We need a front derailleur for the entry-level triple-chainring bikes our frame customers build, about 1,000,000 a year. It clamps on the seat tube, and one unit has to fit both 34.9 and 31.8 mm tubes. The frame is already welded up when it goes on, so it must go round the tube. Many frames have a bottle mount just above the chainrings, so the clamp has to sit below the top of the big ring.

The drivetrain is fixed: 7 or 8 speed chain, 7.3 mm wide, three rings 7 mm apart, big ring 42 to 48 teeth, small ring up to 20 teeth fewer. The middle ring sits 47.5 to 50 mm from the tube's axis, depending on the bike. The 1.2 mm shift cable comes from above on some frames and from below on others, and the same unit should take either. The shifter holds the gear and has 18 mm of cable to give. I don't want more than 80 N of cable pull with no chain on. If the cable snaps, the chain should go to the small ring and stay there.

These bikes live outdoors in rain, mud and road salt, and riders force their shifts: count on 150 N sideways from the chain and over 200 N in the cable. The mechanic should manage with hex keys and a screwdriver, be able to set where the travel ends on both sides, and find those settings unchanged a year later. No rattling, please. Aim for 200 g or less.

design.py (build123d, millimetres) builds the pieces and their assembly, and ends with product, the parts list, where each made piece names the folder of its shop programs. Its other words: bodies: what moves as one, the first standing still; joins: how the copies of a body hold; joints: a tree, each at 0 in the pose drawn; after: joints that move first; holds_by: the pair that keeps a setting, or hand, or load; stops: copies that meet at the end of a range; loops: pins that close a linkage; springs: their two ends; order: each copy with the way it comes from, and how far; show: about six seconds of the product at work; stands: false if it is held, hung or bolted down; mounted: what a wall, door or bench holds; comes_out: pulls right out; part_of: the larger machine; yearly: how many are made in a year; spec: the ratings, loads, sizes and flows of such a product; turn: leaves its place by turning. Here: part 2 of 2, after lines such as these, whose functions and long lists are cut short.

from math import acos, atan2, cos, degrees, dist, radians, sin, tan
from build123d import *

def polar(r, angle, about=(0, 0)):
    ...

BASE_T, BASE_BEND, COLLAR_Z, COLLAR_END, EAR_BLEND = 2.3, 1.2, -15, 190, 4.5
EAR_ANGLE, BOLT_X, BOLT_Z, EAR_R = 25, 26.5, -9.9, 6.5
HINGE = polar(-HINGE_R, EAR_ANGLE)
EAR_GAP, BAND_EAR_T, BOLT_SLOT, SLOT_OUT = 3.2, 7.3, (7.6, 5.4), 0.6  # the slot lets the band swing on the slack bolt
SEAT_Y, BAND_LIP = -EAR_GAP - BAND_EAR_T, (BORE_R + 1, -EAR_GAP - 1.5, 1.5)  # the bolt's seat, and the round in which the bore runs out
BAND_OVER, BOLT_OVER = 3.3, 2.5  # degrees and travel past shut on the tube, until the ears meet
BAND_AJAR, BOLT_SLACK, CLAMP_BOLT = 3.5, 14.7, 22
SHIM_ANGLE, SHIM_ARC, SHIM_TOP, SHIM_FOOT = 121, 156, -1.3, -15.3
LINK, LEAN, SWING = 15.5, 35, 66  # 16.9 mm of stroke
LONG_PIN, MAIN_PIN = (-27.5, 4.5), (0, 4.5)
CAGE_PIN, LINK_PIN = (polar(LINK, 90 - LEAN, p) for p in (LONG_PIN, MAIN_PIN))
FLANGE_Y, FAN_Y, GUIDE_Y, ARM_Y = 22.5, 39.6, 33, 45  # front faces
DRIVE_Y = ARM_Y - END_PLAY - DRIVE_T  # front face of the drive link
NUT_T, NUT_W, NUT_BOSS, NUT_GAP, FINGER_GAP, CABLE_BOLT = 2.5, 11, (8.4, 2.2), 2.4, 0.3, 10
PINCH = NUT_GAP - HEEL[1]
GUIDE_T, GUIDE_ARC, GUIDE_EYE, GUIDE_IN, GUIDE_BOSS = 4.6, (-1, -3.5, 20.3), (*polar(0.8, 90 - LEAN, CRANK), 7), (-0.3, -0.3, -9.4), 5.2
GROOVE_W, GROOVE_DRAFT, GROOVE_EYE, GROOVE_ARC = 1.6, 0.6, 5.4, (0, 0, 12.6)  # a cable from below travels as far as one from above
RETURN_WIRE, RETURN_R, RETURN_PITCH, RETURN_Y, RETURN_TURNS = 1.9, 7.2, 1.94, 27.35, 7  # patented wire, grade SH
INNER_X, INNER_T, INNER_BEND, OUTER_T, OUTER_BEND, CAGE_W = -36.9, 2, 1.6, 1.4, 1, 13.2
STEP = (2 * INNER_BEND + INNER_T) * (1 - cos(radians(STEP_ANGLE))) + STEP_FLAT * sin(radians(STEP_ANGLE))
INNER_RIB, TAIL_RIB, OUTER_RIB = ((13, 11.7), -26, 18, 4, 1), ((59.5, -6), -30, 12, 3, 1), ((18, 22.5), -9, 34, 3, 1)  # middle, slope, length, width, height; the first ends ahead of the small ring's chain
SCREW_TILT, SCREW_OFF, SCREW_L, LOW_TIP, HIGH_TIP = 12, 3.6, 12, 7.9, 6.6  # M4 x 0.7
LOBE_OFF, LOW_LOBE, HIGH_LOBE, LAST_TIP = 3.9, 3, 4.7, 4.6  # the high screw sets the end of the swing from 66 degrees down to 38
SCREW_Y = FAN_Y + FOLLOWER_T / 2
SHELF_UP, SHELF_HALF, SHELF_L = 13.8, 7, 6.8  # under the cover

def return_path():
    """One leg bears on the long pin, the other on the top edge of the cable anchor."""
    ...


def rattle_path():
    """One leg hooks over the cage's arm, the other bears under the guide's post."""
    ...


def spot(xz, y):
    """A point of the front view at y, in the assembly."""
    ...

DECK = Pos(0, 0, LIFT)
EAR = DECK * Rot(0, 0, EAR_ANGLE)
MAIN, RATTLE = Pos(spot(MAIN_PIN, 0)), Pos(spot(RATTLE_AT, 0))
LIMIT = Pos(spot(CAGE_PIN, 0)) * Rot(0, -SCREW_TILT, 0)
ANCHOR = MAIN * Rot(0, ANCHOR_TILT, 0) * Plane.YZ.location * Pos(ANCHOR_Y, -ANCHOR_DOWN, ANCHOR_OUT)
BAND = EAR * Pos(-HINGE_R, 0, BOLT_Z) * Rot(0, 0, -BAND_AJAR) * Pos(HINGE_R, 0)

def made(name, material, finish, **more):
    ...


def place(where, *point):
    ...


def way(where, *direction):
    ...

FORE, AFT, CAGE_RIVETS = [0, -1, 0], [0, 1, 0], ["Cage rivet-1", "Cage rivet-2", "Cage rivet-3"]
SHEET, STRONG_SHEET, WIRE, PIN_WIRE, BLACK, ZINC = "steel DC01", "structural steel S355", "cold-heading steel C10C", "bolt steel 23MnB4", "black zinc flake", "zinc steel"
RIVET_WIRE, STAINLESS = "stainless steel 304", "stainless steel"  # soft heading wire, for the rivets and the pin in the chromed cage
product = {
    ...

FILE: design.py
    "pieces": {
        **made("Base", "steel C45", BLACK),  # formed spheroidised, with an anneal between the draws; hardened and coated as one with the foot plate and the clamp nut
        **made("Foot plate", "steel C45", BLACK),
        **made("Band", "alloy steel 42CrMo4", "black paint"),  # over zinc flake
        **made("Hinge rivet", PIN_WIRE, ZINC, set=True),
        **made("Clamp nut", WIRE, BLACK),
        **made("Shim", "PA6", "black plastic"),
        **made("Band shim", "aluminium 5052-H32", "black anodised"),
        **made("Flange plate", SHEET, BLACK),
        **made("Long pin", PIN_WIRE, ZINC, set=True),
        **made("Main pin", PIN_WIRE, ZINC, set=True),
        **made("Follower link", SHEET, BLACK),
        **made("Drive link", STRONG_SHEET, BLACK),  # carbonitrided, so that the anchor bears the cable bolt's torque
        **made("Sleeve", WIRE, ZINC, set=True),
        **made("Cable guide", "PA6-GF30", "black plastic"),
        **made("Return spring", "spring steel", BLACK),
        **made("Rattle spring", "stainless spring steel 301", "black oxide"),
        **made("Cable nut", "sintered steel", ZINC),
        **made("Inner plate", STRONG_SHEET, "chrome"),  # both plates and the follower link are carbonitrided
        **made("Outer plate", SHEET, "chrome"),
        **made("Cage rivet", RIVET_WIRE, STAINLESS, set=True),
        **made("Front pivot rivet", RIVET_WIRE, STAINLESS, set=True),
        **made("Rear pivot rivet", RIVET_WIRE, STAINLESS, set=True),
        **made("Spacer", WIRE, ZINC),
        **made("Link pin", RIVET_WIRE, STAINLESS),
        **made("Cover", "PA6-GF30", "black plastic", set=True),
        **made("Limit screw", PIN_WIRE, "chrome"),
        "Clamp bolt": {"bought": f"ISO4762 M5x{CLAMP_BOLT}", "material": PIN_WIRE, "finish": "nickel"},
        "Cable bolt": {"bought": f"ISO4762 M5x{CABLE_BOLT}", "material": PIN_WIRE, "finish": "nickel"},
        "Clip": {"bought": "DIN6799 4", "material": "stainless spring steel 301", "finish": "black oxide"},
    },
    "spec": {"grams": 190, "use": "bicycle, outdoor",
             "loads": [{"joint": "shift", "newton_metres": 3},  # a forced shift, 225 N in the cable, against the high stop or a chain that won't move
                       {"on": "Inner plate-1", "newtons": 150, "way": [1, 0, 0], "at": spot((INNER_X, INNER_RIB[0][1]), INNER_RIB[0][0])},
                       {"on": "Inner plate-1", "newtons": 150, "way": [1, 0, 0], "at": spot((INNER_X + STEP, TAIL_RIB[0][1]), TAIL_RIB[0][0])},
                       {"on": "Cable guide-1", "newtons": 150, "way": [0, 0, -1], "at": place(MAIN, GROOVE_ARC[0] - GROOVE_ARC[2], GUIDE_Y + GUIDE_T / 2, GROOVE_ARC[1])},
                       {"joint": "cable bolt", "newton_metres": 7},
                       {"on": "Band-1", "newtons": 4000, "way": way(BAND, 0, 1, 0), "at": place(BAND, BOLT_X, SEAT_Y, 0)},  # the clamp bolt at 5 N m, on both ears
                       {"on": "Clamp nut-1", "newtons": 4000, "way": way(EAR, 0, -1, 0), "at": place(EAR, BOLT_X, BASE_T, BOLT_Z)}]},
    "part_of": "bicycle", "stands": False, "mounted": ["Base-1"],
    "bodies": {
        "base": ["Base-1"],
        "band": ["Band-1", "Band shim-1"],
        "clamp bolt": ["Clamp bolt-1"],
        "drive link": ["Drive link-1", "Sleeve-1", "Cable guide-1", "Link pin-1", "Clip-2"],
        "cable bolt": ["Cable bolt-1"],
        "cable nut": ["Cable nut-1"],
        "follower": ["Follower link-1"],
        "cage": ["Inner plate-1", "Outer plate-1", *CAGE_RIVETS, "Front pivot rivet-1", "Rear pivot rivet-1", "Spacer-1", "Cover-1", "Rattle spring-1"],
        "low screw": ["Limit screw-1"],
        "high screw": ["Limit screw-2"],
    },
    "joins": [
        ["Foot plate-1", "Base-1", "weld"], ["Clamp nut-1", "Base-1", "weld"],  # a laser seam along the collar's foot, out to the ear's end; a ring projection under the nut
        ["Hinge rivet-1", "Base-1", "stake"], ["Shim-1", "Base-1", "snap"], ["Band shim-1", "Band-1", "glue"],
        ["Long pin-1", "Base-1", "stake"], ["Main pin-1", "Base-1", "stake"], ["Clip-1", "Main pin-1", "snap"],
        ["Sleeve-1", "Drive link-1", "stake"], ["Link pin-1", "Drive link-1", "press"], ["Clip-2", "Link pin-1", "snap"],
        ["Front pivot rivet-1", "Inner plate-1", "stake"], ["Rear pivot rivet-1", "Inner plate-1", "stake"], ["Cover-1", "Inner plate-1", "stake"],
        *[[rivet, "Outer plate-1", "stake"] for rivet in CAGE_RIVETS],
    ],
    "joints": [
        # The range is between the limit screws as set; backed off, they free about 15 degrees more inward and 6 outward
        {"name": "shift", "type": "hinge", "on": "base", "moves": "drive link", "at": spot(MAIN_PIN, DRIVE_Y), "axis": FORE, "range": [0, SWING]},
        {"name": "cage pivot", "type": "hinge", "on": "drive link", "moves": "cage", "at": spot(LINK_PIN, DRIVE_Y), "axis": FORE},
        {"name": "follower pivot", "type": "hinge", "on": "base", "moves": "follower", "at": spot(LONG_PIN, FAN_Y), "axis": FORE},
        {"name": "clamp bolt", "type": "screw", "on": "base", "moves": "clamp bolt", "at": place(EAR, BOLT_X, BASE_T, BOLT_Z), "axis": way(EAR, 0, -1, 0), "pitch": 0.8,
         "range": [-(BOLT_SLACK - EAR_GAP - BAND_EAR_T + BOLT_OVER) / 0.8 * 360, 9000], "after": {"band": -BAND_AJAR - BAND_OVER}, "comes_out": True},
        {"name": "band", "type": "hinge", "on": "base", "moves": "band", "at": place(DECK, *HINGE, BOLT_Z), "axis": [0, 0, -1], "range": [-BAND_AJAR - BAND_OVER, 178], "after": {"clamp bolt": 9000}, "holds_by": ["Clamp bolt-1", "Band-1"]},
        {"name": "pinch", "type": "slide", "on": "drive link", "moves": "cable nut", "at": place(ANCHOR, 0, 0, 0), "axis": way(ANCHOR, 0, 0, 1), "range": [0, PINCH]},
        {"name": "cable bolt", "type": "screw", "on": "cable nut", "moves": "cable bolt", "at": place(ANCHOR, 0, 0, 0), "axis": way(ANCHOR, 0, 0, 1), "pitch": 0.8, "range": [-PINCH / 0.8 * 360, 3600], "after": {"pinch": PINCH}, "comes_out": True},
        *[{"name": name, "type": "screw", "on": "cage", "moves": name, "at": place(LIMIT, side * SCREW_OFF, SCREW_Y, SHELF_UP), "axis": way(LIMIT, 0, 0, 1), "pitch": 0.7,
           "range": [(LAST_TIP - tip) / 0.7 * 360, 5400], "after": {"shift": LEAN + 2}, "comes_out": True, "holds_by": ["Cover-1", copy]}
          for name, side, tip, copy in (("low screw", -1, LOW_TIP, "Limit screw-1"), ("high screw", 1, HIGH_TIP, "Limit screw-2"))],
    ],
    "loops": [{"between": ["follower", "cage"], "at": spot(CAGE_PIN, FAN_Y), "axis": FORE}],
    "stops": [{"joint": "shift", "at": 0, "between": ["Follower link-1", "Limit screw-1"]}, {"joint": "shift", "at": SWING, "between": ["Follower link-1", "Limit screw-2"]},
              {"joint": "pinch", "at": PINCH, "between": ["Cable nut-1", "Drive link-1"]}],
    "springs": [{"copy": "Return spring-1", "from": ["base", place(MAIN, *return_path()[0] @ 0)], "to": ["drive link", place(MAIN, *return_path()[-1] @ 1)]},
                {"copy": "Rattle spring-1", "from": ["cage", place(RATTLE, *rattle_path()[0] @ 0)], "to": ["drive link", place(RATTLE, *rattle_path()[-1] @ 1)]}],
    "order": [
        {"put": ["Base-1"]},
        {"put": ["Clamp nut-1"], "from": way(EAR, 0, 1, 0), "travel": 10},
        {"put": ["Foot plate-1"], "from": [0, 0, -1], "travel": 10},
        {"put": ["Shim-1"], "from": [*polar(-1, SHIM_ANGLE), 0], "travel": 8},
        {"group": "band", "steps": [{"put": ["Band-1"]}, {"put": ["Band shim-1"], "from": way(BAND, 0, 1, 0), "travel": 28}]},
        {"put": ["@band"], "from": way(EAR, 0, -1, 0), "travel": 25},
        {"put": ["Hinge rivet-1"], "from": [0, 0, -1], "travel": 25},
        {"put": ["Flange plate-1"], "from": AFT, "travel": 10},
        {"put": ["Main pin-1"], "from": AFT, "travel": 12},
        {"group": "drive", "steps": [
            {"put": ["Drive link-1"]},
            {"put": ["Sleeve-1"], "from": FORE, "travel": 10},
            {"put": ["Rattle spring-1"], "from": [0, 0, 1], "travel": 20},
            {"put": ["Cable guide-1"], "from": FORE, "travel": 25},
            {"put": ["Return spring-1"], "turn": {"at": spot(MAIN_PIN, RETURN_Y), "axis": FORE, "angle": 10}, "from": FORE, "travel": 25},
            {"put": ["Cable nut-1"], "from": FORE, "travel": 20},
            {"put": ["Cable bolt-1"], "from": way(ANCHOR, 0, 0, 1), "travel": 15}]},
        # A fixture winds both springs onto their seats, and holds the guide until the link pin is in
        {"put": ["@drive"], "from": AFT, "travel": 30},
        {"put": ["Clip-1"], "from": [-1, 0, 0], "travel": 12},
        {"group": "follower", "steps": [{"put": ["Follower link-1"]}, {"put": ["Spacer-1"], "from": AFT, "travel": 8}]},
        {"group": "cage", "steps": [
            {"put": ["Inner plate-1"]},
            {"put": ["Outer plate-1"], "from": [0, *polar(1, 32)], "travel": 100},
            {"put": CAGE_RIVETS, "path": [[-9, 0, 0], [0, -10, -40]]},
            {"put": ["@follower"], "from": [1, 0, 0], "travel": 25},
            {"put": ["Front pivot rivet-1"], "from": AFT, "travel": 10},
            {"put": ["Rear pivot rivet-1"], "from": FORE, "travel": 12},
            {"put": ["Cover-1"], "from": way(LIMIT, 0, 0, 1), "travel": 20},
            {"put": ["Limit screw-1", "Limit screw-2"], "from": way(LIMIT, 0, 0, 1), "travel": 15}]},
        {"put": ["@cage"], "from": [-1, 0, 0], "travel": 60},
        {"put": ["Long pin-1"], "from": AFT, "travel": 70},
        {"put": ["Link pin-1"], "from": AFT, "travel": 20},
        {"put": ["Clip-2"], "from": [-1, 0, 0], "travel": 12},
        {"put": ["Clamp bolt-1"], "from": way(EAR, 0, -1, 0), "travel": 25},
    ],

    "show": [{"move": {"shift": LEAN}, "seconds": 1.2}, {"move": {"shift": SWING}, "seconds": 1.2}, {"move": {"shift": LEAN}, "seconds": 1}, {"move": {"shift": 0}, "seconds": 1},
             {"move": {"shift": SWING}, "seconds": 1}, {"move": {"shift": 0}, "seconds": 0.6}],
}
